A maker of bench machines sells from a catalogue to small assembly shops. Many of them close round plastic pump housings by hand, four screws to a lid, and find missed or stripped screws only at final test. They need a benchtop gantry robot that drives screws into eight nested housings and comes on its own cart. One person loads eight, starts the run and does other work meanwhile. The screws come from a bought feeder.

Floors are uneven, and the rooms are dry at 10 to 35 °C. The maker runs a small machine shop: no single tool may cost over €5,000, and two fitters do all the assembly.

| Item | Target or limit |
|---|---|
| Yearly volume | 120 |
| Housing | 61 mm high, flange 92 mm, spigot 83.4 mm; side port 21 mm wide, reaching 57 mm from the axis |
| Screws | M3 x 8, ISO 7045, on a 44 mm square, 0.6 to 1.0 N m |
| Feeder | 168 x 268 x 175 mm, pick-up 12 mm behind its front |
| Eight housings, 32 screws | 130 s |
| Return to a taught point | within 0.05 mm |
| Load at the tool | 10 kg |
| Hand on operator's screen; on torque readout | 150 N down; 100 N back |
| Top of the work above floor | 800 to 1,000 mm |
| Room, screens stowed | 1,900 wide, 1,250 deep, 1,600 mm high |
| Mass with cart | 165 kg |
| Change to another housing | 15 minutes |
| Supply | 230 V, 750 W; air at 0.5 MPa |
| Safety | emergency stop to ISO 13850 |
| Cost to make | €7,000 |

**Design reasoning**

**What 32 screws ask of the axes**

With nests at 128 mm pitch, the outer screws lie 7 x 128 + 44 = 940 mm apart, so the head travels 1,000 mm along the row. From pick-up to the far screws is 177 mm; the beam gets 300 mm. The slide uses 94 of its 100 mm.

X and Y run at 800 mm/s and ramp at 2.5 m/s². The load cases are 10 kg at the tool, the bit's thrust, a collision at the nose, and hands on the screens.

**Where the feeder stands, and what moves**

| Layout | Average trip | 32 screws |
|---|---|---|
| Beam moves, feeder behind the row's middle | 0.66 s | 32 x (2 x 0.66 + 2.3) = 116 s |
| Work moves, feeder at the row's end | 1.06 s | 32 x (2 x 1.06 + 2.3) = 141 s |

The 2.3 s covers lowering, picking and driving. The second layout misses 130 s, and its clamp hoses would have to flex. So the work stands still and the beam travels over it.

**Driving a beam 1,330 mm between its rails**

A 12 mm ball screw of 10 mm lead would need 4,800 rpm for 800 mm/s, but X's 1.2 m length would whirl near 1,000 rpm. X therefore uses a 15 mm steel-corded belt on a 24-tooth pulley, 72 mm a turn, and Y shares its parts.

The Y motors stand upright, so a single motor with a cross shaft would need bevel gears. Each side has its own motor and home sensor instead. Closed-loop steppers serve the cost aim better than servo motors. I rate them at half their holding torque.

| Axis | Needed | Available |
|---|---|---|
| X | (8.5 + 10) kg x 2.5 = 46 N | 0.95 N m / 11.46 mm = 83 N |
| Y, both sides | (18 + 8.5 + 10) kg x 2.5 = 91 N | 2 x 0.6 / 11.46 mm = 105 N |
| Y, near side, head at the end | 25 kg x 2.5 = 63 N | 52 N rated, 105 N peak |
| Z | under 18.5 kg x 9.81 = 181 N | 320 N rated |

The masses of beam and head are estimates, and friction comes on top. Z has a ball screw of 10 mm lead and a 1 N m power-off brake, which holds about 630 N. One 15 mm rail with two ball blocks guides each module and the slide.

Buffers end each module's travel. In a runaway with 10 kg at the beam's end, the near one takes ½ x 25 x 0.8² = 8 J, about twice its share with no payload and the head in the middle, plus 105 N x 10 mm of squeeze = 1 J from the motor that still pushes. A 20 mm rubber buffer of 70 Shore A takes only ½ x 1 kN x 10 mm = 5 J, so all are polyurethane ones for 9 J, at up to 3 kN. That force meets the stop block 33 mm above its foot and pulls the inner of its two M5 screws with 3 x 33 x 18 / (18² + 6²) = 5 kN; one of class 8.8 bears 8 kN. The 9 J leave no margin on estimated masses: if beam and head weigh more, Y's speed must come down or its buffers grow.

**Stopping the beam from twisting**

The thrust acts about 190 mm in front of the X body's back. The open X body has a torsion constant of about 20,000 mm⁴ and the 76 x 10 mm bar under it 25,000. A 60 x 40 x 5 mm tube in the corner between them adds 4 x 1,925² x 5 / 180 = 412,000 mm⁴. I estimate 0.25 mm of sideways movement at the mouth at mid-span, still to be tested.

**Pressing on a screw without crushing it**

The driver floats on a small rail under two springs of 3.6 N/mm each. With the driver's weight they give 59 N, and 95 N at the working 5 mm. A screw that doesn't enter lifts the driver 5 + 8 = 13 mm; a sensor halts Z at 12.

A sprung suction sleeve leads the bit by 3.5 mm, so the screw's head seats before the bit enters. If the nose strikes something at the Y drive's 208 N, the sleeve's 7 mm neck sees 208 x 50.5 / 26.2 = 401 MPa. That calls for hardened 420 stainless steel. The nose post sees 208 x 135 / 533 = 53 MPa. Both sums are for a slow push; at 800 mm/s beam and head bring another ½ x 26.5 x 0.8² = 8.5 J, and what that does to the nose has to be worked out.

**Holding eight housings**

Each acetal nest has a bore of 83.5 mm and a notch of 21.1 mm for the port, which takes the driving torque. A 20 mm swing cylinder behind it pulls with 201 mm² x 0.5 MPa = 100 N.

**Base, cart and screens**

Four columns raise the Y modules beside a 1,300 mm base. The cart puts the top of the work at 903 mm. It rolls on castors, then stands on four levelling feet. The base overhangs the 1,100 mm cart by about 200 mm on the left, where two of its eight rubber feet hang past the cart. A loose robot could slide off as it rolls, so four M5 screws, each through a 16 mm spacer, hold the base's floor to two braces of the cart's frame. A jolt of 3 g on the robot's 100 kg or so is 100 x 3 x 9.81 = 2.9 kN. The right screws stand 546 mm from the robot's middle and 880 mm from the left ones, so a left one takes the most. Straight up, that is 2.9 x 546 / 880 / 2 = 0.9 kN; sideways, about 250 mm up and with the braces 520 mm apart, it is 2.9 x 250 / 520 x 546 / 880 = 0.9 kN again. Each thread in the 4 mm floor bears about 7 kN.

**Pieces for 120 machines a year**

The tooling limit rules out large moulds and die-casting tools. Extrusion dies should fit it, but the one for the hollow screen box, 210 x 80 mm, has to be priced first. One module profile serves three bodies.

| Family | Material | Process and what it asks |
|---|---|---|
| Walls, console, columns, module bodies, Y covers, yokes, screen box | 6063-T6 | extruded, sawn, milled; constant section, built-in screw ports |
| Beam tube, corner angles | 6063-T6 | sawn stock, drilled |
| Floor, deck, rear panel, fixture and feeder plates | 6061-T6 | laser-cut flats, then drilled or tapped |
| Head plates, saddles, column and X caps, blocks, brackets, arms | 6061-T6 | milled from plate, one to four set-ups |
| Beam bar | 6061-T6 | sawn flat bar, drilled |
| Standoffs, feeder posts | 6061-T6 | turned |
| Hatches, trays, X cover, end plates | 5052-H32 | laser-cut, some folded |
| Cart | S235 | tube and plate, welded, drilled, coated |
| Head cover; flags, chain bracket | DC01 | laser-cut, folded; cover welded |
| Display bracket | S355 | laser-cut, folded |
| Y end caps; idler posts; sleeve | 304; 303; 420 stainless | laser-cut; turned; turned and hardened |
| Nose bush; springs | C360 brass; spring steel | turned; wound |
| Nests; clamp pads | acetal; NBR | milled; laser-cut |
| Motion board | FR4 | circuit board |

Rails, ball screw, motors, drives, screwdriver, cylinders, feeder, chains and safety parts are bought.

**Leads, air and the stop**

Head leads climb inside the left front column, then pass a chain of 45 mm radius to the beam and one of 57 mm to the head. The stop button works through a safety relay. It cuts the drives and screwdriver, closes the Z brake and vents the clamps.

**Building and servicing**

1. Weld the cart, drill it for the base's four screws with a floor as the template, and coat it. Screw the base together and fit its electrics.
2. Fit the columns, set the base on its four spacers on the cart and screw it down from below. Then fit the modules, each built on the bench.
3. Fit the beam and run it end to end before tightening the right module.
4. Build the head and lay the cables.
5. Slide in the deck, then add fixture, nests and screens.

Two hatches open on the air parts, motor supply, three of the four drives and most of the controller. To unscrew the controller, or to reach the Z drive, logic supply, motion board and safety relay, the deck must come off. One set screw frees the bush with sleeve and seal; the bit then comes out downward. The fixture lifts off two dowels once two air hoses and eight screws are undone; two of the screws sit under the end nests.

**Check against the brief**

One need is missed: the guard called for under the weak spots. The machine must not be released without it.

| Target | Verdict |
|---|---|
| 120 a year | processes suit it; the two fitters' hours to be tested |
| Housing, screws, feeder | reach and torque met: all 32 places and the pick-up within travel, driver covers 0.5 to 1.8 N m; picking up to be tested |
| Missed or stripped screws | a vacuum switch and the driver controller's fault line report them during the run; to be tested |
| 130 s | about 118 s with clamping; to be tested, with the homing after each opening of the guard's door |
| 0.05 mm | one encoder count is 72 / 4,000 = 0.018 mm; to be tested |
| 10 kg | X and Z within rating; near Y motor above rating in ramps, below peak, so with this load Y must ramp at 1.5 m/s² (25 x 1.5 = 38 N); to be tested |
| 150 N on screen | arm out, 75 N m pulls the two upper shoulder screws with about 0.8 kN each; to be tested |
| 100 N on readout | bracket at 166 MPa, yield 355; whole mounting to be tested |
| Work height | met, 903 mm |
| Room | met without the guard, about 1,710 x 1,080 x 1,430 mm |
| 165 kg | estimated at 130 to 150 kg without the guard; to be weighed |
| Housing change | to be tested |
| 230 V, 750 W | (350 + 108 + 200) / 0.88 = 748 W, no margin; to be measured |
| Air | clamps sized at 0.5 MPa; suction to be tested |
| 10 to 35 °C | a fan cools the base; to be tested |
| Emergency stop | performance level of its circuit, which ends in one contactor, to be worked out; then to be tested |
| €7,000 | not costed; shared profile, steppers and stock sections serve it |

Weak spots:
- Nothing guards the moving beam, and with its power cut it coasts. The maker must assess the machine's risks and supply a guard whose loading door stays locked until the safety relay has cut off beam and clamps and they have come to rest; its size and weight have to be worked out within the room and the 15 kg that may be all that is left, and it adds to the cost.
- The Y motors drive over 50 times their rotors' inertia, which is high. Their tuning must be proved with 10 kg at the beam's end; if the beam swings, Y needs a reduction or larger motors.
- Block wipers and sealed bearings are the axes' only seals against dirt.

design.py (build123d, millimetres) builds the pieces and their assembly, and ends with product, the parts list, where each made piece names the folder of its shop programs. Part 1 of 5:

FILE: design.py
"""Benchtop gantry screw fastening robot with eight nests, on its cart."""

import math
from collections import defaultdict

from build123d import *


UP, DOWN, LEFT, RIGHT, FRONT, BACK = (0, 0, 1), (0, 0, -1), (-1, 0, 0), (1, 0, 0), (0, -1, 0), (0, 1, 0)
CUT = Mode.SUBTRACT


def pm(half, middle=0):
    return (middle - half, middle + half)


def grid(first, second):
    return [(a, b) for a in first for b in second]


# Metric screws
PITCH = {3: 0.5, 4: 0.7, 5: 0.8, 6: 1, 8: 1.25, 16: 2}
CLEAR = {3: 3.4, 4: 4.5, 5: 5.5, 6: 6.6, 8: 9}
COUNTERBORE = {3: 6.5, 4: 8, 5: 10, 6: 11, 8: 15}
CAP_HEAD = {3: 5.5, 4: 7, 5: 8.5, 6: 10, 8: 13}
HEX_KEY = {3: 2.5, 4: 3, 5: 4, 6: 5, 8: 6}
PAN_HEAD = {3: (5.6, 2.4), 4: (8, 3.1)}
NUT = {4: (7, 3.2), 6: (10, 5.2), 8: (13, 6.8), 10: (16, 5), 16: (24, 14.8)}
INSERT_NUT_H = {4: 5, 8: 9.2}
SHEET, PLATE = 1.5, 2  # the two sheet thicknesses
PRESS, SLIP = [{d: round(d + fit, 2) for d in (3, 4, 6)} for fit in pm(0.02)]  # reamed for ISO 2338 m6 dowels
SEAT_STOCK, PORT_MOUTH = 0.5, 0.55  # profiles: stock on the faces that are milled true; a screw port's opening, in diameters

# Cart, about its own middle; the robot is screwed to its two braces
CART = Pos(106, -9, 0)
CART_W, CART_D, CART_LOW, CART_TOP = 1100, 1030, 110, 660
TUBE, TUBE_WALL, TUBE_R = 40, 2, 3
LEG_X, LEG_Y, LEG_L = (CART_W - TUBE) / 2, (CART_D - TUBE) / 2, CART_TOP - SHEET - CART_LOW
BRACES_Y = (-225, 295)  # under the robot's two rows of feet
BASE_SCREWS = grid(pm(440), BRACES_Y)  # M5, from below into the base's floor
PLUG_T, PAD_T = 16, 6  # the castors' screws end clear of their swivelling forks
TOP_EDGE = 0.5  # the chamfer on the top's cut edges
CASTOR_X, CASTOR_H, CASTOR_TRAIL, WHEEL_D, WHEEL_W = 380, 100, 34, 75, 30
CASTOR_HOLES = grid(pm(32), pm(27))
CASTOR_TURNS = (-32, 255, 40, 215)

# Base, about the middle of its underside
FOOT_H = 16
BASE_Z = CART_TOP + FOOT_H
BASE_W, BASE_H, BASE_FRONT, BASE_REAR = 1300, 118, -251, 330
FLOOR_T, DECK_T, REAR_T, DECK_PLAY, DECK_GAP = 4, 6, 4, 1.5, 0.6
WALL_T, WALL_SKIN, WALL_TOP = 20, 3.5, BASE_H - DECK_T
WALL_SLOT_Z, WALL_BOLT_Z, WALL_PORTS_Z, WALL_SCREW_IN = 27, 80, (40, 80), 13  # the column bolts pass through the upper web
WALL_SCREWS_Y = (-205, 20, 165, 310)
WALLS = ((-BASE_W / 2, 1), (-410, 1), (97, 1), (BASE_W / 2, -1))  # slotted face and inward way
WALL_SCREWS = [(x + way * WALL_SCREW_IN, y) for x, way in WALLS for y in WALL_SCREWS_Y]
REAR_SCREWS = [(x + way * WALL_T / 2, z) for x, way in WALLS for z in WALL_PORTS_Z]
ANGLE_LEG, ANGLE_T, ANGLE_L, ANGLE_HOLE, ANGLE_PITCH, ANGLE_Z = 30, 4, 44, 19, 24, 42
ANGLE_SCREWS_Z, RIB = pm(ANGLE_PITCH / 2, ANGLE_Z), 8  # ribs in the profiles give these screws their thread
WINDOW_Z, WINDOW_H, WINDOW_W, CROSS_WINDOWS_Y = 64, 36, 40, (-20, 230)  # cable ways
FEET = grid((-545, -380, 127, 614), (-228, 290))
CONSOLE = [(BASE_FRONT, 6), (BASE_FRONT, BASE_H), (-273, BASE_H), (-313, 78), (-313, 40), (-299, 40), (-299, 6)]
CONSOLE_PORTS = [(-268, 112), (-257, 83), (-257, 42), (-307, 75), (-307, 46), (-293, 12)]
CONSOLE_L, CONSOLE_SKIN, CONSOLE_WEB = BASE_W - 2 * PLATE, 2.5, 3
SLOPE = Pos(0, -293, 98) * Rot(45, 0, 0)
STOP_X, KEYPAD_X = 596, -520
CONSOLE_WIRES_X, CONSOLE_WIRES_Z, GROMMET_HOLE = (-300, 520), 68, 11
ROCKER_Y, PANEL_SOCKET_Y, DISPLAY_SOCKET_Y, SOCKET_Z = -195, -155, 105, 63
DISPLAY_SOCKET_Z, SOCKET_THREAD, SOCKET_RECESS = SOCKET_Z + 8, 9, (28, WALL_T - 3)  # the nut of the GX16 socket bears on the outer skin
BUTTONS, BUTTON_D, BUTTON_L = grid((574,), (-225, -189)), 16, 24  # start and reset
HATCHES, HATCH_W, HATCH_D, HATCH_LAP = grid((-360, 375), (165,)), 480, 220, 15  # over the air parts, drives, motor supply and controller
HATCH_HOLES = grid((-200, 0, 200), pm((HATCH_D + HATCH_LAP) / 2))
IN_HATCHES = [(x, y) for x, y in WALL_SCREWS for a, b in HATCHES if abs(x - a) < HATCH_W / 2 and abs(y - b) < HATCH_D / 2]
DECK_SCREWS = [(x, y) for x, y in WALL_SCREWS if (y > 0 or abs(x) > BASE_W / 2 - WALL_T) and (x, y) not in IN_HATCHES]  # none under the fixture or in a hatch's opening

# Electrics and air parts on the base's floor and rear panel
DRIVES = [(x, 130) for x in (-320, -230, -140, -50)]
DRIVE_HOLES, SHUNT = grid((0,), pm(55)), (152, 170)
SUPPLY_48, SUPPLY_24, CONTROLLER, DIN_RAIL = (250, 190), (250, -150), (470, 105), (470, -110)
SUPPLY_48_HOLES, SUPPLY_24_HOLES = grid(pm(64), pm(75)), grid(pm(55), (0,))
CONTROLLER_HOLES, DIN_HOLES = grid(pm(55), pm(66)), grid(pm(90), (0,))
BOARD, BOARD_W, BOARD_D, BOARD_T, BOARD_LIFT = (-180, -120), 160, 100, 1.6, 10
BOARD_HOLES = grid(pm(BOARD_W / 2 - 5), pm(BOARD_D / 2 - 5)) + grid((0,), pm(BOARD_D / 2 - 5))
BOARD_PLUGS = {
    **{name: (x, 38) for name, x in (("left Y drive", -62), ("right Y drive", -45), ("X drive", -28), ("Z drive", -11), ("left Y home", 12), ("right Y home", 25), ("X home", 38), ("Z home", 51), ("float", 64))},
    **{name: (x, -38) for name, x in (("keypad", -62), ("valves", -47), ("vacuum", -33), ("feeder", -20), ("brake", -9), ("screwdriver", 13), ("safety", 30), ("panel", 48))},
    "power": (72, 0),
}
VALVES, EJECTOR, DUMP_VALVE, AIR_HOLES = (-540, 100), (-540, 185), (-560, 250), grid(pm(32), (0,))
INLET_X, FAN_X, REGULATOR_X, REAR_Z = 580, 400, -580, 60
FAN_HOLES, INLET_HOLES, REGULATOR_HOLES = grid(pm(25), pm(25)), grid(pm(18), (0,)), grid(pm(14), (32,))
HOSE_GLANDS_X, LEAD_GLAND_X, GLAND_HOLE = (-490, -462), -9, 12.2  # the clamps' hoses and the feeder's lead leave at the rear
REAR_GLANDS = grid((*HOSE_GLANDS_X, LEAD_GLAND_X), (REAR_Z,))
WALL_EARTH = (300, ANGLE_SCREWS_Z[1])
EARTH = {  # anodising insulates: at each earth point the thread is masked, and a serrated washer cuts through under the tag
    "floor": Pos(INLET_X, BASE_REAR - 80, FLOOR_T),
    "rear": Location(Plane((540, BASE_REAR, 46), x_dir=RIGHT, z_dir=FRONT)),
    "console": Location(Plane((420, BASE_FRONT, ANGLE_SCREWS_Z[1]), x_dir=RIGHT, z_dir=BACK)),
    "deck": Location(Plane((570, 35, WALL_TOP), x_dir=FRONT, z_dir=DOWN)),
    "deck lead": Pos(570, 205, FLOOR_T),  # under the right hatch
    **{f"wall {k + 1}": Location(Plane((x + way * WALL_T, *WALL_EARTH), x_dir=FRONT, z_dir=(way, 0, 0))) for k, (x, way) in enumerate(WALLS)},
}

# Columns
COLUMN_W, COLUMN_T, COLUMN_L, COLUMN_SLOT, COLUMNS_Y = 100, 30, 336, 35, (-16, 230)
COLUMN_BOLTS = grid(pm(COLUMN_SLOT), (WALL_SLOT_Z, WALL_BOLT_Z))
COLUMN_TOP_HOLES = grid((23,), pm(COLUMN_SLOT))
COLUMN_DOWELS, CAP_DOWEL, COLUMN_EARTH = grid(pm(45.5), (WALL_BOLT_Z,)), (COLUMN_T / 2, 31), (-COLUMN_SLOT, 262)
COLUMN_EXIT_Z = 299
CAP_L, CAP_T, CAP_HOLES, CAP_TRAY_HOLES = 112, 10, grid(pm(35), pm(45)), grid(pm(25), (5,))

# Belt modules: x along the travel, y across
BODY_W, BODY_H, BODY_FLOOR, BODY_WALL = 96, 45, 8, 4
BODY_PORTS = grid(pm(43), (9, 40.5))
RAIL_Y, BELT_Y, BELT_Z = -19, 13, 22
RAIL_15 = dict(w=15, h=15, waist=11, pitch=60, screw=4, head=7.5, sink=5.3, top=28, gap=4.3, wide=34, long=61.4, steel=39.4, holes=26, deep=5)
RAIL_12 = dict(w=12, h=8, waist=10, pitch=25, screw=3, head=6, sink=4.5, top=13, gap=3, wide=27, long=45.4, steel=32.4, holes=20, deep=3.5)
BLOCK_PITCH, SADDLE_L, SADDLE_W, SADDLE_T = 62, 124, 76, 10
SADDLE_Z = BODY_FLOOR + RAIL_15["top"]
BLOCK_HOLES = [(b + a, c) for b in pm(BLOCK_PITCH / 2) for a, c in grid(pm(13), pm(13))]
YOKE_Z, YOKE_T, YOKE_HOLES = SADDLE_Z + SADDLE_T, 8, grid(pm(28), pm(19))
BELT_PITCH, BELT_W, BELT_BACK, BELT_LAND, BELT_TOOTH, TEETH = 3, 15, 0.8, 0.38, 1.15, 24  # HTD 3M
PULLEY_R, PULLEY_HUB, PULLEY_FLANGE, PULLEY_PLAY = TEETH * BELT_PITCH / (2 * math.pi), 7.5, 1.2, 1.3
ANCHOR_Y, ANCHOR_L, ANCHOR_T, ANCHOR_H = BELT_Y + PULLEY_R + BELT_BACK, 40, 10, 27
ANCHOR_X = -17 * BELT_PITCH  # its screws lie beside the yoke
ANCHOR_HOLES, BELT_CLAMP_HOLES = grid(pm(5), (ANCHOR_T / 2,)), grid(pm(15), pm(10, BELT_Z - SADDLE_Z))
IDLER_W, IDLER_BEARING, FLANGE_D, IDLER_POST_D = 19, (8, 16, 5), 26, 12  # bearing 688
POST_FOOT_THREAD, POST_TOP_THREAD = (6, 8), (4, 9)
TENSION_X, TENSION_W, TENSION_T, TENSION_TRAVEL, SLOT_SINK = (-9, 45), 44, 10, 8, 5.5  # about the idler
TENSION_PINS, TENSION_HOLES = [grid((x,), pm(15)) for x in (9, 31)]
JACK_SCREWS = [(y, -TENSION_T / 2) for _, y in TENSION_PINS]  # they push on the pins: 90 N in each run of the X belt, 60 N on Y
END_BUFFER_D, END_BUFFER_L, END_BUFFER_PLATE, END_BUFFER_STUD, OVERRUN = 20, 20, 2, (6, 10), 2  # each takes 9 J in 10 mm, at up to 3 kN
STOP_L, STOP_W, STOP_H = 24, 20, 43
STOP_Y = RAIL_Y + (STOP_W - RAIL_15["w"]) / 2  # against the rail's shoulder
STOP_HOLES = grid(pm(6), (RAIL_Y - STOP_Y,))
FLAG_X, FLAG_HOLES, SENSOR_HOLES, CABLE_BUSH_HOLE = 55, grid((0,), (9, 19)), grid(pm(9.5), (0,)), 7
MOTOR_W, MOTOR_PILOT, MOTOR_FLANGE, MOTOR_HOLES = 56.4, 38.1, 5, grid(pm(23.57), pm(23.57))  # NEMA 23
MOTOR_SEAT, SHORT_SHAFT, LONG_SHAFT = 38.15, 21, 42
PULLEY_BEARING = (8, 22, 7)  # bearing 608 beyond the pulley: it leaves the motor three eighths of the belt's pull, 68 N on X
PULLEY_BEARING_SEAT, PULLEY_BRACKET_W, PULLEY_BRACKET_LEG, PULLEY_BRACKET_Z = PULLEY_BEARING[1] + 0.04, 30, (19.5, 32.5), (32.5, 41)
PULLEY_BRACKET_HOLES = grid((sum(PULLEY_BRACKET_LEG) / 2,), pm(9))

# Y axis
Y_X, Y_MIDDLE, Y_Z = (BASE_W + COLUMN_T) / 2, sum(COLUMNS_Y) / 2, BASE_Z + COLUMN_L + CAP_T
Y_AXIS = dict(length=586, travel=300, rail=-18, now=77, idler=-271, motor=260, sockets=180, sense=1)  # the travel ends with the nose 11 in front of the feeder
Y_COVER_W, Y_COVER_LOW, Y_COVER_TOP, Y_COVER_PORTS = 116, 55, 68, grid(pm(54), (61,))
Y_YOKE = Y_YOKE_L, Y_EAR, Y_EAR_T, Y_EAR_TOP = 76, 64, 10, 73
Y_EAR_HOLES = grid(pm(28), pm(Y_EAR))

# X axis
BEAM_Y, BAR_Z, BAR_T, BAR_ENDS = Y_MIDDLE + Y_AXIS["now"], Y_Z + Y_EAR_TOP, 10, (-755, 740)
X_BACK, X_Z = BEAM_Y - 4, BAR_Z + BAR_T + BODY_W / 2
X_AXIS = dict(length=1310, travel=1000, rail=0, now=166, idler=-635, motor=622, sockets=0, sense=-1)
X_CAP_T, X_COVER_W, X_COVER_LOW, X_COVER_T = 12, 80, 63, 3
BEAM_L = X_AXIS["length"] + 2 * X_CAP_T
X_COVER_HOLES = grid(pm((BEAM_L - X_CAP_T) / 2), pm(20))
X_YOKE = X_YOKE_L, X_EAR, X_EAR_T, X_EAR_TOP = 84, 48, 12, 74
X_EAR_HOLES = grid(pm(35), pm(X_EAR))
BEAM_TUBE_W, BEAM_TUBE_H, BEAM_TUBE_WALL, BEAM_TUBE_L = 40, 60, 5, 1168  # a closed section behind the open body: the bit's thrust twists the beam
BEAM_TUBE_BAR_HOLES, BEAM_TUBE_BODY_HOLES = grid(range(-576, 577, 384), pm(9, BEAM_TUBE_W / 2)), grid(range(-565, 566, 226), pm(15, BEAM_TUBE_H / 2))

# Energy chains
CHAIN_W, CHAIN_H, CHAIN_PITCH, CHAIN_SIDE, CHAIN_BAR = 40, 24, 20, 4, 3
X_CHAIN, X_CHAIN_START = dict(lower=803, radius=57, turn=173, upper=391), (-600, X_BACK + 33, 1206)
Y_CHAIN, Y_CHAIN_START = dict(lower=130, radius=45, turn=180, upper=60), (-757, 180, 1042)
CHAIN_FOOT_HOLES, Y_CHAIN_END_HOLES = grid((-15,), pm(10)), grid((0,), pm(10))
X_TRAY_HOLES = grid((-540, -240, 60, 360, 630), (-22,))

# Head
HEAD_AT = (-X_AXIS["now"], X_BACK - X_EAR_TOP, 1084)
HEAD_W, HEAD_H, HEAD_FRONT, HEAD_REAR, HEAD_STEP, HEAD_R, HEAD_NOTCH = 92, 344, -73, 85, 232, 6, 70
HEAD_SEAM = -54  # the U is too deep for the brake, so its left side is welded on
HEAD_SCREWS, HEAD_GROMMET, PLUG_HOLE = grid((-5,), (51, 225)), (-41, 288), 20  # the driver's plug passes, so the cover comes right off
BACK_W, BACK_T, BACK_H, BACK_NOTCH_Z = HEAD_W - 2 * SHEET - 0.4, 10, 293, 250
BACK_HOLES = [(x, X_Z - HEAD_AT[2] + z) for x, z in X_EAR_HOLES]
Z_TRAVEL, Z_RAIL_X, Z_RAIL_L, Z_BLOCKS_Z = 100, -22, 240, 166
Z_RAIL_Z, Z_RAIL_PINS, HEAD_EARTH = Z_RAIL_L / 2, grid((Z_RAIL_X + (RAIL_15["w"] + 3) / 2,), (45, 195)), (-36, 236)
SLIDE_W, SLIDE_T, SLIDE_H, SLIDE_BACK = 84, 10, 221, -BACK_T - RAIL_15["top"]
SLIDE_FRONT = SLIDE_BACK - SLIDE_T
SLIDE_HOLES = [(Z_RAIL_X + across, Z_BLOCKS_Z + along) for along, across in BLOCK_HOLES]
BUFFER_D, BUFFER_H, BUFFER_BORE, BUFFER_SLEEVE, Z_OVERRUN = 15, 15, 8, 9, 0.5
Z_BUFFERS = [(4, SLIDE_H - Z_TRAVEL - Z_OVERRUN - BUFFER_D / 2)]  # meets the nut bracket; a ring round the screw meets the nut at the top
Z_SENSOR = (26, 20)
Z_FLAG_HOLES = [(Z_SENSOR[0] - across, Z_SENSOR[1]) for _, across in FLAG_HOLES]
SCREW_AT, SCREW_LEAD, SCREW_L, NUT_BRACKET_H, BALL_NUT_SEAT, BALL_NUT_FLANGE = (20, -25.5), 10, 185, 30, 24, 10
RING_BUFFER_H = BACK_H - SLIDE_H - NUT_BRACKET_H - BALL_NUT_FLANGE - Z_OVERRUN
BALL_NUT_HOLES = grid(pm(16 * math.cos(math.pi / 4)), pm(16 * math.sin(math.pi / 4)))  # PCD 32
NUT_BRACKET_HOLES = grid(pm(18), (SLIDE_BACK - SLIDE_T / 2 - SCREW_AT[1],))
Z_BEARING, BEARING_BLOCK_H, MOTOR_PLATE_T = (10, 22, 6), 15, 5  # bearing 71900
Z_SHIM, Z_NIP = (16, 21.9, 0.2), 0.04  # DIN 988, under the outer rings: its thickness is picked to suit each pair, so that they stand 0.01 to 0.06 proud
MOTOR_PLATE_Z = BACK_H + BEARING_BLOCK_H
BEARING_REAR_HOLES, BEARING_FRONT_HOLES = grid(pm(17), (-BACK_T / 2 - SCREW_AT[1],)), grid(pm(17), (-10,))
Z_BELT_SPAN, Z_BELT_W, Z_PULLEY_Z = 66, 9, MOTOR_PLATE_Z + 8
Z_TENSION = (-4, 1)  # the motor slides in to take the belt over the flanges, and out to tension it
Z_BELT_TURN = math.degrees(math.acos(-SCREW_AT[0] / Z_BELT_SPAN))
Z_MOTOR_Y = SCREW_AT[1] + Z_BELT_SPAN * math.sin(math.radians(Z_BELT_TURN))
HEAD_CHAIN_HOLES = grid((-22,), pm(10, X_CHAIN_START[1] - HEAD_AT[1]))
# The taught depth sets the bit's thrust: 59 N with the driver's weight, and 7.2 N more for each mm of float.
FLOAT, FLOAT_WORK, FLOAT_TRIP = 16, 5, 12  # a screw that doesn't go in lifts it by 13, and the sensor halts Z
FLOAT_RAIL_Z, FLOAT_RAIL_L, FLOAT_BLOCKS_Z = 107, 120, (75, 122)
FLOAT_W, FLOAT_T, FLOAT_TOP, FLOAT_BACK, FLOAT_CHANNEL = 60, 8, 143, SLIDE_FRONT - RAIL_12["top"], (30, 11)
FLOAT_FRONT, FLOAT_REAR = FLOAT_BACK - FLOAT_T, FLOAT_BACK + FLOAT_CHANNEL[1]
RIBS = grid(pm((FLOAT_W + FLOAT_CHANNEL[0]) / 4), ((FLOAT_FRONT + FLOAT_REAR) / 2,))  # of the float plate: springs above, the mount below
FLOAT_HOLES = [p for z in FLOAT_BLOCKS_Z for p in grid(pm(10), pm(10, z))]
FLOAT_SENSOR, FLOAT_SENSOR_HOLES = (FLOAT_W / 2 + 5, FLOAT_TOP + FLOAT_TRIP), grid((-17, -9), (0,))
SPRING_D, SPRING_WIRE, SPRING_COILS, SPRING_FREE, SPRING_FITTED = 10, 1.4, 17, 53, 48
SPRING_BAR_Z, SPRING_BAR_H, SPRING_BAR_D = FLOAT_TOP + SPRING_FITTED, 12, 22
SPRING_BAR_HOLES = grid(pm(8), (SPRING_BAR_Z + SPRING_BAR_H / 2,))
BACK_TIE, SLIDE_TIE, TIE_EYE = (-31.5, -BACK_T / 2, BACK_NOTCH_Z), (FLOAT_W / 2, -62, SPRING_BAR_Z + SPRING_BAR_H / 2), 5.3  # they hold the float sensor's lead

# Screwdriver and nose, about the bit's line at the top of the mount
SPINDLE_Y, MOUNT_Z, MOUNT_T = -116, 50, 10
DRIVER_W, DRIVER_D, DRIVER_H, DRIVER_FOOT, DRIVER_CAP, DRIVER_NOSE = 76, 62, 162, 12, 4, 28
DRIVER_HOLES, MOUNT_HOLES = grid(pm(20), pm(20)), [(x, row) for x, y in RIBS for row in pm(4.5, y - SPINDLE_Y)]
MOUNT_DOWELS = grid(pm(14), (FLOAT_BACK - FLOAT_T / 2 - SPINDLE_Y,))
POST_W, POST_T, POST_L, POST_Y = 32, 10, 86, 36
POST_HOLES, POST_DOWELS = [grid(pm(x), (POST_Y + POST_T / 2,)) for x in (5.5, 13)]
NOSE_W, NOSE_H, NOSE_FRONT, NOSE_Z = 26, 16, -11, -MOUNT_T - POST_L
NOSE_HOLES, NOSE_DOWELS, NOSE_ELBOW, NOSE_PORT = [(-7, 10.5), (7, 5.5)], [(-9, 3.5), (9, 12.5)], 9, [(0, 11.5)]
SLEEVE_D, SLEEVE_STEM, SLEEVE_NECK, MOUTH_Z, CHUCK_Z = 9, 7, 43, -145, -60
# The sleeve slides in a bush that comes out with it, its spring and the seal, and then the bit's hexagon passes the bracket
BUSH_D, BUSH_H, BUSH_FLANGE, BUSH_BORE, BUSH_LEDGE, NOSE_PLAY = 16, 19, (18, 1), 10.5, (9.2, 1.5), 0.04
SEAL_D, SEAL_H, SEAT_T, SEAT_PLAY = 12, 3, 1, 0.2
CLIP_T, CLIP_GROOVE_D, CLIP_GROOVE_W = 1, 12.5, 1.1  # circlip DIN 472 12 x 1 behind the spring's seat: it takes the thrust when the sleeve bottoms
CLIP_BACK, CLIP_LUG, CLIP_GAP, CLIP_HOLE = 1.7, 3.4, 3.6, 1.5
SEAL_Z = BUSH_H - SEAL_H
SEAT_Z = SEAL_Z - CLIP_T - SEAT_T
SLEEVE_STROKE, SLEEVE_LEAD = 4, 3.5  # the mouth leads the bit, so a screw's crown seats and seals on the bore's edge first
SLEEVE_PISTON = (NOSE_Z + BUSH_LEDGE[1] - MOUTH_Z, NOSE_Z + SEAT_Z - SLEEVE_STROKE - MOUTH_Z)
SLEEVE_BORE, SLEEVE_MOUTH, SLEEVE_LEAD_IN, SLEEVE_POCKET = 4.8, (5.8, 2), 6.6, (7.8, 7)
NOSE_SPRING_D, NOSE_SPRING_WIRE, NOSE_SPRING_COILS, NOSE_SPRING_FREE = 7.5, 0.7, 6, 17.5  # 8.4 N, against 7.6 N from a vacuum of 88 kPa
NOSE_SPRING_FITTED = SLEEVE_POCKET[1] + SLEEVE_STROKE

# Fixture and feeder, in the base's frame
FIXTURE_W, FIXTURE_FRONT, FIXTURE_REAR, FIXTURE_T, STANDOFF_D, STANDOFF_H = 1010, -265, -38, 10, 16, 15
FIXTURE_Z = BASE_H + STANDOFF_H
STANDOFFS, FIXTURE_DOWELS = grid((-488, -128, 128, 488), (-232, -100)), grid(pm(256), (-60,))
DOWEL_SLOT = (9, 6.05)  # the left dowel locates the plate; the right one only keeps it from turning, so their distance is free
SPARE_HOLES = grid((-384, 0, 384), (-220,))
WORK_D, WORK_LUG, NEST_PLAY, NEST_LEAD_IN, NOTCH_LEAD_IN = 83.4, 21, 0.1, 2.5, 1.5  # each screw hole lies within 0.12 of its place
NEST_PITCH, NEST_Y, NEST_W, NEST_D, NEST_H, NEST_BORE, NEST_DEPTH, NEST_NOTCH = 128, -133, 98, 104, 51, WORK_D + NEST_PLAY, 28, (WORK_LUG + NEST_PLAY, 10)
NESTS_X = [(k - 3.5) * NEST_PITCH for k in range(8)]
NEST_HOLES, NEST_DOWELS = grid(pm(28), (0,)), grid((0,), pm(28))
WORK_TOP, WORK_STUD = 84, 30
WORK_SCREW, WORK_SCREW_L, HEAD_PROUD = 22, 8, 0.7  # four screws M3 x 8 go into its lid
CLAMP_Y, CLAMP_W, CLAMP_H, CLAMP_STROKE, CLAMP_HOLES, CLAMP_PORTS_Z, CLAMP_TEE = -57, 32, 86, 25, [(-11, -11), (11, 11)], (26, 72), 52
CLAMP_BORE, CLAMP_PISTON_Z, CLAMP_PISTON_H, CLAMP_TEE_L = 20, 68, 8, 36
ARM_L, ARM_W, ARM_T, ARM_KEY, ARM_SLOT, ARM_PAD_T = 96, 16, 11, 3, 10.1, 6
CLAMP_SWUNG, CLAMP_CLOSED = 10, 23  # the stroke at which the swing is done, and at which the pad meets the work
ARM_Z = WORK_TOP + CLAMP_CLOSED + ARM_PAD_T
FEEDER, FEEDER_W, FEEDER_D, FEEDER_H, FEEDER_STEP, PICK_Y = (-9, 10), 168, 268, 175, (91, 86), 12
FEEDER_POST_H, FEEDER_POST_THREAD, FEEDER_PLATE_T = 70, 13, 6
FEEDER_SKIN, FEEDER_SCREWS, FEEDER_FRONT_SCREWS = 3, [(99, 130), (261, 126), (243, 168), (31, 79), (8, 28)], grid((-34, -7), (28,))
FEEDER_POSTS, FEEDER_HOLES = grid(pm(68), (50, 250)), grid(pm(68), (20, 220))

# Touch panel's box and arm, driver's display
BOX_W, BOX_H, BOX_D, BOX_WALL, BOX_TURN, BOX_TILT = 278, 210, 80, 3, -5, 25
BOX = Pos(769, -270, 922) * Rot(0, 0, BOX_TURN) * Rot(-BOX_TILT, 0, 0)
BOX_BACK = BOX * Pos(0, BOX_D, 0) * Rot(BOX_TILT, 0, 0)  # upright, in the middle of the box's back
BOX_PORTS, BOX_GLAND, BOX_HOLE, BOX_GROMMET = grid((6, BOX_D - 6), pm(BOX_H / 2 - 6)), (118, 58), (0, 40), (34, 75)
KNOCKOUTS, KNOCKOUT_D = grid((BOX_D / 2,), pm(60)), 22
PANEL_W, PANEL_H, PANEL_T, PANEL_CUT = 200, 146, 7, (192, 138)
TILT_HOLES, TILT_W, WRIST_Y = grid(pm(12), pm(32)), 40, 42
LINK_W, INNER_LINK, INNER_T, OUTER_LINK, OUTER_T, LINK_Z, LINK_WASHER, LINK_SINK, PIVOT_HOLE = 28, 200, 28, 155, 22, 880, 1.6, 11, 8.2
LINK_POCKET, DISC_SPRING_H = 20, 1  # each pivot: 1 kN on two washers of the link's width holds 4 N m
SHOULDER_OUT, SHOULDER_H, SHOULDER_T = 32, 18, 12
SHOULDERS_Z = pm(INNER_T / 2 + LINK_WASHER + SHOULDER_H / 2, LINK_Z)  # two brackets make a fork
DISPLAY_X, DISPLAY_KNEE, DISPLAY_UP, DISPLAY_LEAN, DISPLAY_T = 68, 128, 63, 10, 20
DISPLAY_FOOT_HOLES, DISPLAY_HOLES, STRAP_W, STRAP_T = grid(pm(10), (75,)), grid(pm(10), (0,)), 34, 4
DISPLAY = Pos(0, 0, DISPLAY_KNEE) * Rot(BOX_TILT + DISPLAY_LEAN, 0, 0) * Pos(0, 0, DISPLAY_UP)  # from its bracket's origin


# ---------------------------------------------------------------- features that many pieces share


def about(centre, points):
    return [(centre[0] + a, centre[1] + b) for a, b in points]


def on(way, level, points=((0, 0),)):
    """Places on the face that looks along way at that level; points give the two other coordinates."""
    k = [abs(v) for v in way].index(1)
    return [Location(Plane((*p[:k], level, *p[k:]), z_dir=way)) for p in points]


def block(xs, ys, zs, mode=Mode.ADD):
    with Locations((sum(xs) / 2, sum(ys) / 2, sum(zs) / 2)):
        Box(abs(xs[1] - xs[0]), abs(ys[1] - ys[0]), abs(zs[1] - zs[0]), mode=mode)


def patch(us, vs, radius=0, mode=Mode.ADD):
    """A rectangle in the open sketch, between those limits."""
    with Locations((sum(us) / 2, sum(vs) / 2)):
        if radius:
            RectangleRounded(abs(us[1] - us[0]), abs(vs[1] - vs[0]), radius, mode=mode)
        else:
            Rectangle(abs(us[1] - us[0]), abs(vs[1] - vs[0]), mode=mode)


def discs(points, d, mode=Mode.ADD):
    with Locations(*points):
        Circle(d / 2, mode=mode)


def outline(points, mode=Mode.ADD):
    turning = sum(a[0] * b[1] - b[0] * a[1] for a, b in zip(points, [*points[1:], points[0]]))
    Polygon(*(points if turning > 0 else points[::-1]), align=None, mode=mode)


def screw_port(centre, d, toward, length, mode=CUT):
    """A screw port in the open sketch of a profile, with its mouth toward that angle."""
    with Locations(Pos(*centre) * Rot(0, 0, toward)):
        Circle(d / 2, mode=mode)
        Rectangle(length, PORT_MOUTH * d, align=(Align.MIN, Align.CENTER), mode=mode)


def boss(spots, d, height):
    with Locations(*spots):
        Cylinder(d / 2, height, align=(Align.CENTER, Align.CENTER, Align.MIN))


def drill(spots, d, depth):
    with Locations(*spots):
        Cylinder(d / 2, depth, align=(Align.CENTER, Align.CENTER, Align.MAX), mode=CUT)


def sink(spots, d, mouth):
    with Locations(*spots):
        Cone(d / 2, mouth / 2, (mouth - d) / 2, align=(Align.CENTER, Align.CENTER, Align.MAX), mode=CUT)


def tap(spots, size, depth):
    """A blind thread, drilled three pitches deeper."""
    drill(spots, size, depth)
    drill(spots, size - PITCH[size], depth + 3 * PITCH[size])


def tap_through(spots, size, wall):
    drill(spots, size, wall)


def counterbore(spots, size, through):
    drill(spots, CLEAR[size], through)
    drill(spots, COUNTERBORE[size], size + 0.5)


def countersink(spots, size, through):
    drill(spots, CLEAR[size], through)
    sink(spots, CLEAR[size], 2.24 * size)


def seat(spots, d, depth):
    """A fitting bore with its lead-in."""
    drill(spots, d, depth)
    sink(spots, d, d + 1)


def turned(profile):
    """A round piece from its half section, (radius, z)."""
    with BuildPart() as piece:
        with BuildSketch(Plane.XZ):
            outline(profile)
        revolve(axis=Axis.Z)
    return piece.part


def folded(middle, thickness, radius):
    """The section of a bent sheet, from the corners of its middle line and the inside radius."""
    with BuildSketch() as section:
        with BuildLine():
            FilletPolyline(*middle, radius=radius + thickness / 2)
            offset(amount=thickness / 2)
        make_face()
        for end, near in ((middle[0], middle[1]), (middle[-1], middle[-2])):
            with Locations(Pos(*end) * Rot(0, 0, math.degrees(math.atan2(end[1] - near[1], end[0] - near[0])))):
                Rectangle(thickness, 2 * thickness, align=(Align.MIN, Align.CENTER), mode=CUT)
    return section.sketch


def rail_holes(size, length):
    count = int((length - 12) // size["pitch"]) + 1
    return [(k - (count - 1) / 2) * size["pitch"] for k in range(count)]


# ---------------------------------------------------------------- cart


def cart_tube(length):
    with BuildPart() as tube:
        with BuildSketch():
            RectangleRounded(TUBE, TUBE, TUBE_R)
            RectangleRounded(TUBE - 2 * TUBE_WALL, TUBE - 2 * TUBE_WALL, TUBE_R - TUBE_WALL, mode=CUT)
        extrude(amount=length / 2, both=True)
        drill(on(RIGHT, TUBE / 2, [(0, length / 2 - TUBE / 2)]), 4.5, TUBE_WALL)  # vent for welding
    return tube.part


def make_cart_leg():
    return cart_tube(LEG_L)


def make_cart_long_rail():
    return cart_tube(CART_W - 2 * TUBE)


def make_cart_side_rail():
    return cart_tube(CART_D - 2 * TUBE)


def make_cart_brace():
    """Each screw that holds the robot goes in through the lower wall."""
    holes = [(0, x) for x, _ in BASE_SCREWS[::2]]
    with BuildPart() as brace:
        add(cart_tube(CART_W - 2 * TUBE))
        drill(on(LEFT, -TUBE / 2, holes), CLEAR[5], TUBE_WALL)
        drill(on(RIGHT, TUBE / 2, holes), COUNTERBORE[5], TUBE_WALL)
    return brace.part


def make_cart_top():
    with BuildPart() as top:
        with BuildSketch():
            RectangleRounded(CART_W, CART_D, TUBE_R)
        extrude(amount=SHEET)
        chamfer(top.edges().filter_by(Plane.XY), TOP_EDGE)
        drill(on(UP, SHEET, BASE_SCREWS), CLEAR[5], SHEET)
    return top.part


def make_foot_plug():
    with BuildPart() as plug:
        with BuildSketch():
            RectangleRounded(TUBE - 2 * TUBE_WALL - 0.2, TUBE - 2 * TUBE_WALL - 0.2, 2)
        extrude(amount=PLUG_T)
        tap_through(on(UP, PLUG_T), 16, PLUG_T)
    return plug.part


def make_castor_pad():
    with BuildPart() as pad:
        with BuildSketch():
            RectangleRounded(90, 72, 4)
            discs(CASTOR_HOLES, CLEAR[6], CUT)
        extrude(amount=PAD_T)
    return pad.part


# ---------------------------------------------------------------- base


def base_wall(way):
    """The base's hollow profile, its slotted face at x = 0 and its inner face toward way."""
    with BuildPart() as wall:
        with BuildSketch(Plane.XZ.offset(-BASE_REAR)):
            patch((0, way * WALL_T), (FLOOR_T, WALL_TOP), 0.5)
            patch((0, way * 2), pm(3.1, WALL_SLOT_Z), mode=CUT)  # T-slot 6
            patch((way * 2, way * 7), pm(6, WALL_SLOT_Z), 0.5, CUT)
            patch((0, way * 0.6), pm(0.6, 100), mode=CUT)
            patch((way * 9.5, way * (WALL_T - WALL_SKIN)), (FLOOR_T + 7, ANGLE_SCREWS_Z[0] - RIB / 2), 0.5, CUT)
            for heights in ((WALL_PORTS_Z[0] + 4, WALL_BOLT_Z - 6), (WALL_BOLT_Z + 6, WALL_TOP - 7)):
                patch((way * 3, way * (WALL_T - WALL_SKIN)), heights, 0.5, CUT)
            patch((way * (WALL_T - RIB), way * (WALL_T - 1)), pm(RIB / 2, ANGLE_SCREWS_Z[1]), 0.5)
            for z, toward in zip(WALL_PORTS_Z, (90, -90)):
                screw_port((way * WALL_T / 2, z), 4.2, toward, 7)
        extrude(amount=BASE_REAR - BASE_FRONT)
        screws = grid((way * WALL_SCREW_IN,), WALL_SCREWS_Y)
        tap_through(on(UP, WALL_TOP, screws) + on(DOWN, FLOOR_T, screws), 5, 7)
        tap(on(BACK, BASE_REAR, grid((way * WALL_T / 2,), WALL_PORTS_Z)), 5, 14)
        lower, upper = on((way, 0, 0), way * WALL_T, grid((BASE_FRONT + ANGLE_HOLE,), ANGLE_SCREWS_Z))
        tap([lower], 5, RIB + 1.3)
        tap_through([upper], 5, RIB)
        tap_through(on((way, 0, 0), way * WALL_T, [WALL_EARTH]), 4, RIB)
    return wall.part


def at_columns(holes):
    return [(y + across, z) for y in COLUMNS_Y for across, z in holes]


WALL_BOLTS = at_columns(COLUMN_BOLTS[1::2])


def make_left_wall():
    with BuildPart() as wall:
        add(base_wall(1))
        with BuildSketch(Plane.YZ):
            for y in COLUMNS_Y:
                patch(pm(WINDOW_W / 2, y), pm(WINDOW_H / 2, WINDOW_Z), 6)
        extrude(amount=WALL_T, mode=CUT)
        drill(on(LEFT, 0, WALL_BOLTS), CLEAR[6], WALL_T)
        drill(on(LEFT, 0, at_columns(COLUMN_DOWELS)), PRESS[4], WALL_T)
    return wall.part


def make_right_wall():
    with BuildPart() as wall:
        add(base_wall(-1))
        with BuildSketch(Plane.YZ):
            patch(pm(11.1, ROCKER_Y), pm(15.1, SOCKET_Z), 2.7)  # rocker switch cut-out 30.2 x 22.2
            patch(pm(11, PANEL_SOCKET_Y), pm(6, SOCKET_Z), 2.7)
            patch(pm(WINDOW_W / 2, COLUMNS_Y[1]), pm(WINDOW_H / 2, WINDOW_Z), 6)
        extrude(amount=-WALL_T, mode=CUT)
        drill(on(RIGHT, 0, [(DISPLAY_SOCKET_Y, DISPLAY_SOCKET_Z)]), 16.2, WALL_T)
        drill(on(LEFT, -WALL_T, [(DISPLAY_SOCKET_Y, DISPLAY_SOCKET_Z)]), *SOCKET_RECESS)
        drill(on(RIGHT, 0, WALL_BOLTS), CLEAR[6], WALL_T)
        drill(on(RIGHT, 0, at_columns(COLUMN_DOWELS)), PRESS[4], WALL_T)
    return wall.part


def make_cross_wall():
    with BuildPart() as wall:
        add(base_wall(1))
        with BuildSketch(Plane.YZ):
            for y in CROSS_WINDOWS_Y:
                patch(pm(50, y), pm(WINDOW_H / 2, WINDOW_Z), 6)
        extrude(amount=WALL_T, mode=CUT)
    return wall.part


def make_console():
    with BuildPart() as console:
        with BuildSketch(Plane.YZ):
            outline(CONSOLE)
        extrude(amount=CONSOLE_L / 2, both=True)
        with BuildSketch(Plane.YZ):
            outline(CONSOLE)
            offset(amount=-CONSOLE_SKIN, kind=Kind.INTERSECTION)
            patch((BASE_FRONT - CONSOLE_WEB, BASE_FRONT), (0, BASE_H), mode=CUT)
            for y, z in CONSOLE_PORTS:
                patch(pm(4, y), pm(4, z), 0.5, CUT)
            for z in ANGLE_SCREWS_Z:
                patch(pm(RIB, BASE_FRONT), pm(RIB / 2, z), 0.5, CUT)
            for port, toward in zip(CONSOLE_PORTS, (-90, 180, 180, 0, 90, 90)):
                screw_port(port, 3.3, toward, 5, Mode.ADD)
        extrude(amount=CONSOLE_L / 2, both=True, mode=CUT)
        tap(on(RIGHT, CONSOLE_L / 2, CONSOLE_PORTS) + on(LEFT, -CONSOLE_L / 2, CONSOLE_PORTS), 4, 12)
        angles = grid([x + way * (WALL_T + ANGLE_HOLE) for x, way in WALLS], ANGLE_SCREWS_Z)
        tap_through(on(BACK, BASE_FRONT, angles), 5, RIB)
        tap_through([EARTH["console"]], 4, RIB)
        drill(on(BACK, BASE_FRONT, grid(CONSOLE_WIRES_X, (CONSOLE_WIRES_Z,))), GROMMET_HOLE, CONSOLE_WEB)
        drill([SLOPE * Pos(STOP_X, 0)], 22.3, CONSOLE_SKIN)  # 22 mm panel hole
        drill([SLOPE * Pos(KEYPAD_X, 0)], 20, CONSOLE_SKIN)
    return console.part


def make_console_end():
    with BuildPart() as end:
        with BuildSketch(Plane.YZ) as shape:
            outline(CONSOLE)
            fillet(shape.vertices(), 1)
            discs(CONSOLE_PORTS, CLEAR[4], CUT)
        extrude(amount=PLATE / 2, both=True)
    return end.part


def angle_bracket(leg, wall, length, hole, pitch):
    with BuildPart() as angle:
        with BuildSketch():
            outline([(0, 0), (leg, 0), (leg, wall), (wall, wall), (wall, leg), (0, leg)])
        extrude(amount=length / 2, both=True)
        holes = grid((hole,), pm(pitch / 2))
        drill(on(RIGHT, wall, holes) + on(BACK, wall, holes), CLEAR[5], wall)
    return angle.part


def make_corner_angle():
    return angle_bracket(ANGLE_LEG, ANGLE_T, ANGLE_L, ANGLE_HOLE, ANGLE_PITCH)


def make_floor():
    with BuildPart() as floor:
        with BuildSketch():
            patch(pm(BASE_W / 2), (BASE_FRONT, BASE_REAR), 1)
            discs(WALL_SCREWS, CLEAR[5], CUT)
        extrude(amount=FLOOR_T)
        units = [(at, DRIVE_HOLES) for at in (*DRIVES, SHUNT)] + [(at, AIR_HOLES) for at in (VALVES, EJECTOR, DUMP_VALVE)]
        units += [(CONTROLLER, CONTROLLER_HOLES), (DIN_RAIL, DIN_HOLES), (SUPPLY_48, SUPPLY_48_HOLES), (SUPPLY_24, SUPPLY_24_HOLES)]
        tap_through(on(UP, FLOOR_T, [p for at, holes in units for p in about(at, holes)]), 4, FLOOR_T)
        tap_through([EARTH["floor"], EARTH["deck lead"]], 4, FLOOR_T)
        tap_through(on(UP, FLOOR_T, about(BOARD, BOARD_HOLES)), 3, FLOOR_T)
        tap_through(on(UP, FLOOR_T, FEET), 4, FLOOR_T)
        tap_through(on(UP, FLOOR_T, about(tuple(CART.position), BASE_SCREWS)), 5, FLOOR_T)
    return floor.part


def make_deck():
    with BuildPart() as deck:
        with BuildSketch():
            patch(pm(BASE_W / 2 - DECK_PLAY), (BASE_FRONT + DECK_GAP, BASE_REAR - DECK_GAP), 1)
            discs(about(FEEDER, FEEDER_POSTS), CLEAR[6], CUT)
            discs(BUTTONS, BUTTON_D + 0.2, CUT)
            with Locations(*HATCHES):
                RectangleRounded(HATCH_W, HATCH_D, 10, mode=CUT)
        extrude(amount=DECK_T)
        tap_through(on(UP, DECK_T, STANDOFFS), 6, DECK_T)
        tap_through(on(UP, DECK_T, [p for hatch in HATCHES for p in about(hatch, HATCH_HOLES)]), 4, DECK_T)
        drill(on(UP, DECK_T, FIXTURE_DOWELS), PRESS[6], DECK_T)
        countersink(on(UP, DECK_T, DECK_SCREWS), 5, DECK_T)
        tap_through([Pos(0, 0, -WALL_TOP) * EARTH["deck"]], 4, DECK_T)
    return deck.part


def make_hatch():
    with BuildPart() as hatch:
        with BuildSketch():
            RectangleRounded(HATCH_W + 2 * HATCH_LAP, HATCH_D + 2 * HATCH_LAP, 6)
            discs(HATCH_HOLES, CLEAR[4], CUT)
        extrude(amount=PLATE)
    return hatch.part


def make_rear_panel():
    with BuildPart() as panel:
        with BuildSketch(Plane.XZ):
            patch(pm(BASE_W / 2), (0, BASE_H), 2)
            discs(REAR_SCREWS, CLEAR[5], CUT)
            patch(pm(14, INLET_X), pm(16, REAR_Z), 1, CUT)  # IEC C14 inlet with fuse
            discs([(REGULATOR_X, REAR_Z)], 16.5, CUT)
            discs(REAR_GLANDS, GLAND_HOLE, CUT)
            with Locations(*grid(range(FAN_X - 18, FAN_X + 19, 9), (REAR_Z,)), *grid(range(-340, -30, 18), (REAR_Z,))):
                SlotOverall(50, 5, rotation=90, mode=CUT)
        extrude(amount=-REAR_T)
        tap_through(on(BACK, REAR_T, about((FAN_X, REAR_Z), FAN_HOLES) + about((REGULATOR_X, REAR_Z), REGULATOR_HOLES)), 4, REAR_T)
        tap_through(on(BACK, REAR_T, about((INLET_X, REAR_Z), INLET_HOLES)), 3, REAR_T)
        tap_through([Pos(0, -BASE_REAR) * EARTH["rear"]], 4, REAR_T)
    return panel.part


def make_motion_board():
    with BuildPart() as board:
        with BuildSketch():
            Rectangle(BOARD_W, BOARD_D)
            discs(BOARD_HOLES, 3.2, CUT)
        extrude(amount=BOARD_T)
    return board.part

# ---------------------------------------------------------------- columns


def make_column():
    """The slotted inner face lies at x = 0."""
    with BuildPart() as post:
        with BuildSketch():
            patch((0, COLUMN_T), pm(COLUMN_W / 2), 1.5)
            patch((3, COLUMN_T - 3), pm(26), 2, CUT)
            for side in (-1, 1):
                patch((0, 2), pm(3.5, side * COLUMN_SLOT), mode=CUT)
                patch((2, 7), pm(6, side * COLUMN_SLOT), 0.5, CUT)
                patch((9.5, COLUMN_T - 3), pm(2.5, side * 44.5), 1, CUT)
        extrude(amount=COLUMN_L)
        counterbore(on(RIGHT, COLUMN_T, COLUMN_BOLTS), 6, COLUMN_T)
        tap(on(UP, COLUMN_L, COLUMN_TOP_HOLES), 6, 15)
        drill(on(LEFT, 0, COLUMN_DOWELS), SLIP[4], 7.5)
        drill(on(UP, COLUMN_L, [CAP_DOWEL]), SLIP[4], 9)
        tap(on(RIGHT, COLUMN_T, [COLUMN_EARTH]), 4, 8)
        tap(on(RIGHT, COLUMN_T, grid(pm(COLUMN_SLOT), [z - BASE_Z for z in SHOULDERS_Z])), 6, 15)  # takes the screen's arm on any column
        for x, z in ((0, WINDOW_Z), (COLUMN_T - 3, COLUMN_EXIT_Z)):  # the cables climb inside
            with BuildSketch(Plane.YZ.offset(x)):
                patch(pm(WINDOW_W / 2), pm(WINDOW_H / 2, z), 6)
            extrude(amount=3, mode=CUT)
    return post.part


def make_column_cap():
    with BuildPart() as cap:
        with BuildSketch():
            patch(pm(BODY_W / 2, COLUMN_T / 2), pm(CAP_L / 2), 1)
        extrude(amount=CAP_T)
        counterbore(on(UP, CAP_T, COLUMN_TOP_HOLES), 6, CAP_T)
        drill(on(UP, CAP_T, [CAP_DOWEL]), PRESS[4], CAP_T)
        counterbore(on(DOWN, 0, about((COLUMN_T / 2, 0), CAP_HOLES)), 5, CAP_T)
        tap(on(RIGHT, (COLUMN_T + BODY_W) / 2, CAP_TRAY_HOLES), 4, 10)
    return cap.part


# ---------------------------------------------------------------- belt modules


def rail_length(axis):
    """The blocks stay on the rail even with a buffer squeezed flat."""
    return axis["travel"] + SADDLE_L + 2 * END_BUFFER_L


def module_places(axis):
    """Where a module's floor takes its rail's screws, its stop blocks and its home sensor."""
    screws = [(axis["rail"] + x, RAIL_Y) for x in rail_holes(RAIL_15, rail_length(axis))]
    stops = grid(pm((rail_length(axis) + STOP_L) / 2 + OVERRUN, axis["rail"]), (STOP_Y,))
    return screws, stops, (axis["rail"] + axis["travel"] / 2 + FLAG_X, BELT_Y)


def module_profile(length, stock=0):
    """With stock: as extruded, before the rail's seat and shoulder are milled."""
    edge = RAIL_Y - RAIL_15["w"] / 2
    with BuildPart() as profile:
        with BuildSketch(Plane.YZ):
            patch(pm(BODY_W / 2), (0, BODY_H), 1)
            patch(pm(BODY_W / 2 - BODY_WALL), (BODY_FLOOR, BODY_H), mode=CUT)
            for y, z in BODY_PORTS:
                patch(pm(4, y), pm(4.5, z), 1)
            for port, toward in zip(BODY_PORTS, (45, 0, 135, 180)):
                screw_port(port, 3.3, toward, 7)
            patch((edge - 3, edge + stock), (BODY_FLOOR, BODY_FLOOR + 2.5))  # the rail's shoulder
            patch((edge, edge + STOP_W), (0, BODY_FLOOR + stock))  # its seat
            for y in pm(BODY_W / 2):
                discs(grid((y,), (13, 16.5, 20, 23.5)), 1.4, CUT)
                discs([(y, 34)], 2.4, CUT)
        extrude(amount=length / 2, both=True)
    return profile.part


def module_body(axis):
    screws, stops, sensor = module_places(axis)
    with BuildPart() as body:
        add(module_profile(axis["length"]))
        with BuildSketch():
            with Locations((axis["idler"], BELT_Y)):
                SlotCenterToCenter(TENSION_TRAVEL, 13)
        extrude(amount=BODY_FLOOR, mode=CUT)
        seat(on(DOWN, 0, [(axis["motor"], BELT_Y)]), MOTOR_SEAT, BODY_FLOOR)
        tap_through(on(DOWN, 0, screws + about((axis["motor"], BELT_Y), MOTOR_HOLES)), 4, BODY_FLOOR)
        tap_through(on(DOWN, 0, about((axis["idler"], BELT_Y), TENSION_HOLES) + about((axis["motor"], BELT_Y), PULLEY_BRACKET_HOLES)), 5, BODY_FLOOR)
        tap_through(on(DOWN, 0, [p for stop in stops for p in about(stop, STOP_HOLES)]), 5, BODY_FLOOR)
        drill(on(DOWN, 0, about((axis["idler"], BELT_Y), TENSION_PINS)), PRESS[4], BODY_FLOOR)
        tap_through(on(DOWN, 0, about(sensor, SENSOR_HOLES)), 3, BODY_FLOOR)
        drill(on(DOWN, 0, [sensor]), CABLE_BUSH_HOLE, BODY_FLOOR)
        tap(on(RIGHT, axis["length"] / 2, BODY_PORTS) + on(LEFT, -axis["length"] / 2, BODY_PORTS), 4, 12)
    return body.part


def make_y_body():
    with BuildPart() as body:
        add(module_body(Y_AXIS))
        tap_through(on(DOWN, 0, [(y - Y_MIDDLE + along, across) for y in COLUMNS_Y for across, along in CAP_HOLES]), 5, BODY_FLOOR)
        drill(on(DOWN, 0, [(y - Y_MIDDLE - CAP_DOWEL[1], 0) for y in COLUMNS_Y]), SLIP[4], BODY_FLOOR)
    return body.part


def make_x_body():
    with BuildPart() as body:
        add(module_body(X_AXIS))
        tap_through(on(DOWN, 0, [(-x, BODY_W / 2 - z) for x, z in BEAM_TUBE_BODY_HOLES]), 5, BODY_FLOOR)
        tap_through(on(DOWN, 0, [(-x, y) for x, y in X_TRAY_HOLES]), 4, BODY_FLOOR)
    return body.part


def make_y_cover():
    with BuildPart() as cover:
        with BuildSketch(Plane.YZ):
            patch(pm(Y_COVER_W / 2), (Y_COVER_LOW, Y_COVER_TOP), 1.5)
            patch(pm(Y_COVER_W / 2 - 7.5), (Y_COVER_LOW - 5, Y_COVER_TOP - 2.2), 2, CUT)
            for port, toward in zip(Y_COVER_PORTS, (0, 180)):
                screw_port(port, 3.3, toward, 5)
        extrude(amount=Y_AXIS["length"] / 2, both=True)
        tap(on(RIGHT, Y_AXIS["length"] / 2, Y_COVER_PORTS) + on(LEFT, -Y_AXIS["length"] / 2, Y_COVER_PORTS), 4, 12)
    return cover.part


def make_y_end_cap():
    half = [(BODY_W / 2, 0), (BODY_W / 2, BODY_H), (Y_COVER_W / 2 + 0.5, Y_COVER_LOW), (Y_COVER_W / 2 + 0.5, Y_COVER_TOP)]
    with BuildPart() as cap:
        with BuildSketch(Plane.YZ) as shape:
            outline(half + [(-y, z) for y, z in half[::-1]])
            fillet(shape.vertices(), 2)
            discs(BODY_PORTS + Y_COVER_PORTS, CLEAR[4], CUT)
        extrude(amount=PLATE / 2, both=True)
    return cap.part


def make_x_cover():
    with BuildPart() as cover:
        with BuildSketch():
            Rectangle(BEAM_L, X_COVER_W)
            discs(X_COVER_HOLES, CLEAR[4], CUT)
        extrude(amount=X_COVER_T)
    return cover.part


def make_x_end_cap():
    with BuildPart() as cap:
        with BuildSketch(Plane.YZ) as shape:
            patch(pm(BODY_W / 2), (0, BODY_H + 1), 1)
            patch(pm(X_COVER_W / 2), (0, X_COVER_LOW))
            fillet([v for v in shape.vertices() if abs(abs(v.X) - X_COVER_W / 2) < 0.1 and abs(v.Y - BODY_H - 1) < 0.1], 4.5)
        extrude(amount=X_CAP_T / 2, both=True)
        drill(on(RIGHT, X_CAP_T / 2, BODY_PORTS), CLEAR[4], X_CAP_T)
        drill(on(RIGHT, X_CAP_T / 2, [(0, 15)]), CLEAR[3], X_CAP_T)
        tap(on(UP, X_COVER_LOW, [(0, y) for _, y in X_COVER_HOLES[:2]]), 4, 10)
    return cap.part


SADDLE_ENDS = [spot for way, x in zip((LEFT, RIGHT), pm(SADDLE_L / 2)) for spot in on(way, x, [(STOP_Y, SADDLE_T / 2)])]


def make_saddle():
    with BuildPart() as saddle:
        with BuildSketch():
            RectangleRounded(SADDLE_L, SADDLE_W, 3)
        extrude(amount=SADDLE_T)
        counterbore(on(UP, SADDLE_T, about((0, RAIL_Y), BLOCK_HOLES) + about((ANCHOR_X, ANCHOR_Y), ANCHOR_HOLES)), 4, SADDLE_T)
        tap_through(on(UP, SADDLE_T, about((FLAG_X, BELT_Y), FLAG_HOLES)), 3, SADDLE_T)
        tap_through(on(UP, SADDLE_T, YOKE_HOLES), 5, SADDLE_T)
        tap(SADDLE_ENDS, END_BUFFER_STUD[0], END_BUFFER_STUD[1] + 2)
    return saddle.part


def make_stop_block():
    with BuildPart() as stop:
        with BuildSketch(Plane.XZ):
            patch(pm(STOP_L / 2), (0, STOP_H), 0.5)
        extrude(amount=STOP_W / 2, both=True)
        drill(on(UP, STOP_H, STOP_HOLES), CLEAR[5], STOP_H)
    return stop.part


def make_pulley_bracket():
    """Stands behind the drive pulley and holds a bearing over it, on the end of the motor's shaft."""
    (low, top), (front, rear) = PULLEY_BRACKET_Z, PULLEY_BRACKET_LEG
    with BuildPart() as bracket:
        with BuildSketch(Plane.XZ):
            patch((-PULLEY_BRACKET_W / 2, rear), (BODY_FLOOR, top), 0.5)
            patch((-PULLEY_BRACKET_W, front), (-top, low), 6.5, CUT)
        extrude(amount=PULLEY_BRACKET_W / 2, both=True)
        seat(on(UP, top), PULLEY_BEARING_SEAT, PULLEY_BEARING[2])
        drill(on(UP, top), 18.5, top - low)
        drill(on(UP, top, PULLEY_BRACKET_HOLES), CLEAR[5], top)
    return bracket.part


def yoke_profile(length, ear, ear_t, ear_top, stock=0):
    """With stock: as extruded, before its underside and its ears are faced."""
    with BuildPart() as profile:
        with BuildSketch(Plane.YZ):
            patch(pm(ear + ear_t / 2), (-stock, ear_top - YOKE_Z + stock), stock)
            patch(pm(ear - ear_t / 2), (YOKE_T, ear_top), 0.8, CUT)
        extrude(amount=length / 2, both=True)
    return profile.part


def yoke(sizes, ear_holes):
    """Reaches from the saddle through the module's two slots and round its cover."""
    with BuildPart() as piece:
        add(yoke_profile(*sizes))
        countersink(on(UP, YOKE_T, YOKE_HOLES), 5, YOKE_T)
        tap(on(UP, sizes[-1] - YOKE_Z, ear_holes), 5, 14)
    return piece.part


def make_y_yoke():
    return yoke(Y_YOKE, Y_EAR_HOLES)


def make_x_yoke():
    return yoke(X_YOKE, X_EAR_HOLES)


def make_belt_anchor():
    with BuildPart() as anchor:
        with BuildSketch(Plane.XZ):
            patch(pm(ANCHOR_L / 2), (-ANCHOR_H, 0), 1)
        extrude(amount=-ANCHOR_T)
        tap_through(on(FRONT, 0, BELT_CLAMP_HOLES), 3, ANCHOR_T)
        tap(on(UP, 0, ANCHOR_HOLES), 4, 9)
    return anchor.part


FLAG_FOLD = [(24, -PLATE / 2), (0, -PLATE / 2), (0, -18)]


def make_sensor_flag():
    with BuildPart() as flag:
        extrude(Plane.YZ * folded(FLAG_FOLD, PLATE, PLATE), amount=6, both=True)
        drill(on(UP, 0, FLAG_HOLES), CLEAR[3], PLATE)
    return flag.part


def make_tension_block():
    with BuildPart() as tensioner:
        with BuildSketch():
            patch(TENSION_X, pm(TENSION_W / 2), 2)
            with Locations(*TENSION_HOLES, *TENSION_PINS):
                SlotCenterToCenter(TENSION_TRAVEL, CLEAR[5], mode=CUT)
        extrude(amount=-TENSION_T)
        with BuildSketch(Plane.XY.offset(-TENSION_T)):
            with Locations(*TENSION_HOLES):
                SlotCenterToCenter(TENSION_TRAVEL, COUNTERBORE[5])
        extrude(amount=SLOT_SINK, mode=CUT)
        counterbore(on(DOWN, -TENSION_T), 6, TENSION_T)
        tap_through(on(LEFT, TENSION_X[0], JACK_SCREWS), 4, TENSION_PINS[0][0] - TENSION_X[0])
    return tensioner.part


def make_idler_post():
    (low, top), r, journal = pm(IDLER_W / 2, BELT_Z), IDLER_POST_D / 2, IDLER_BEARING[0] / 2
    with BuildPart() as post:
        add(turned([(0, 0), (r - 0.5, 0), (r, 0.5), (r, low - 3), (r - 1, low - 2), (r - 1, low), (journal, low), (journal, top - 0.4), (journal - 0.4, top), (0, top)]))
        tap(on(DOWN, 0), *POST_FOOT_THREAD)
        tap(on(UP, top), *POST_TOP_THREAD)
    return post.part


# ---------------------------------------------------------------- beam and chain trays


def bar_holes():
    return [(x + across, along) for x in pm(Y_X) for along, across in Y_EAR_HOLES]


BRACKET_FOOT = grid((-697,), pm(15, 6))
BRACKET_H = Y_CHAIN_START[2] + 2 * Y_CHAIN["radius"] - CHAIN_H / 2 - BAR_Z - BAR_T
BRACKET_FOLD = [(68, PLATE / 2), (42, PLATE / 2), (42, BRACKET_H - PLATE / 2), (-23, BRACKET_H - PLATE / 2)]
X_TRAY_FOLD = [(SHEET / 2, -25.5), (SHEET / 2, -SHEET / 2), (56.5, -SHEET / 2), (56.5, 14)]
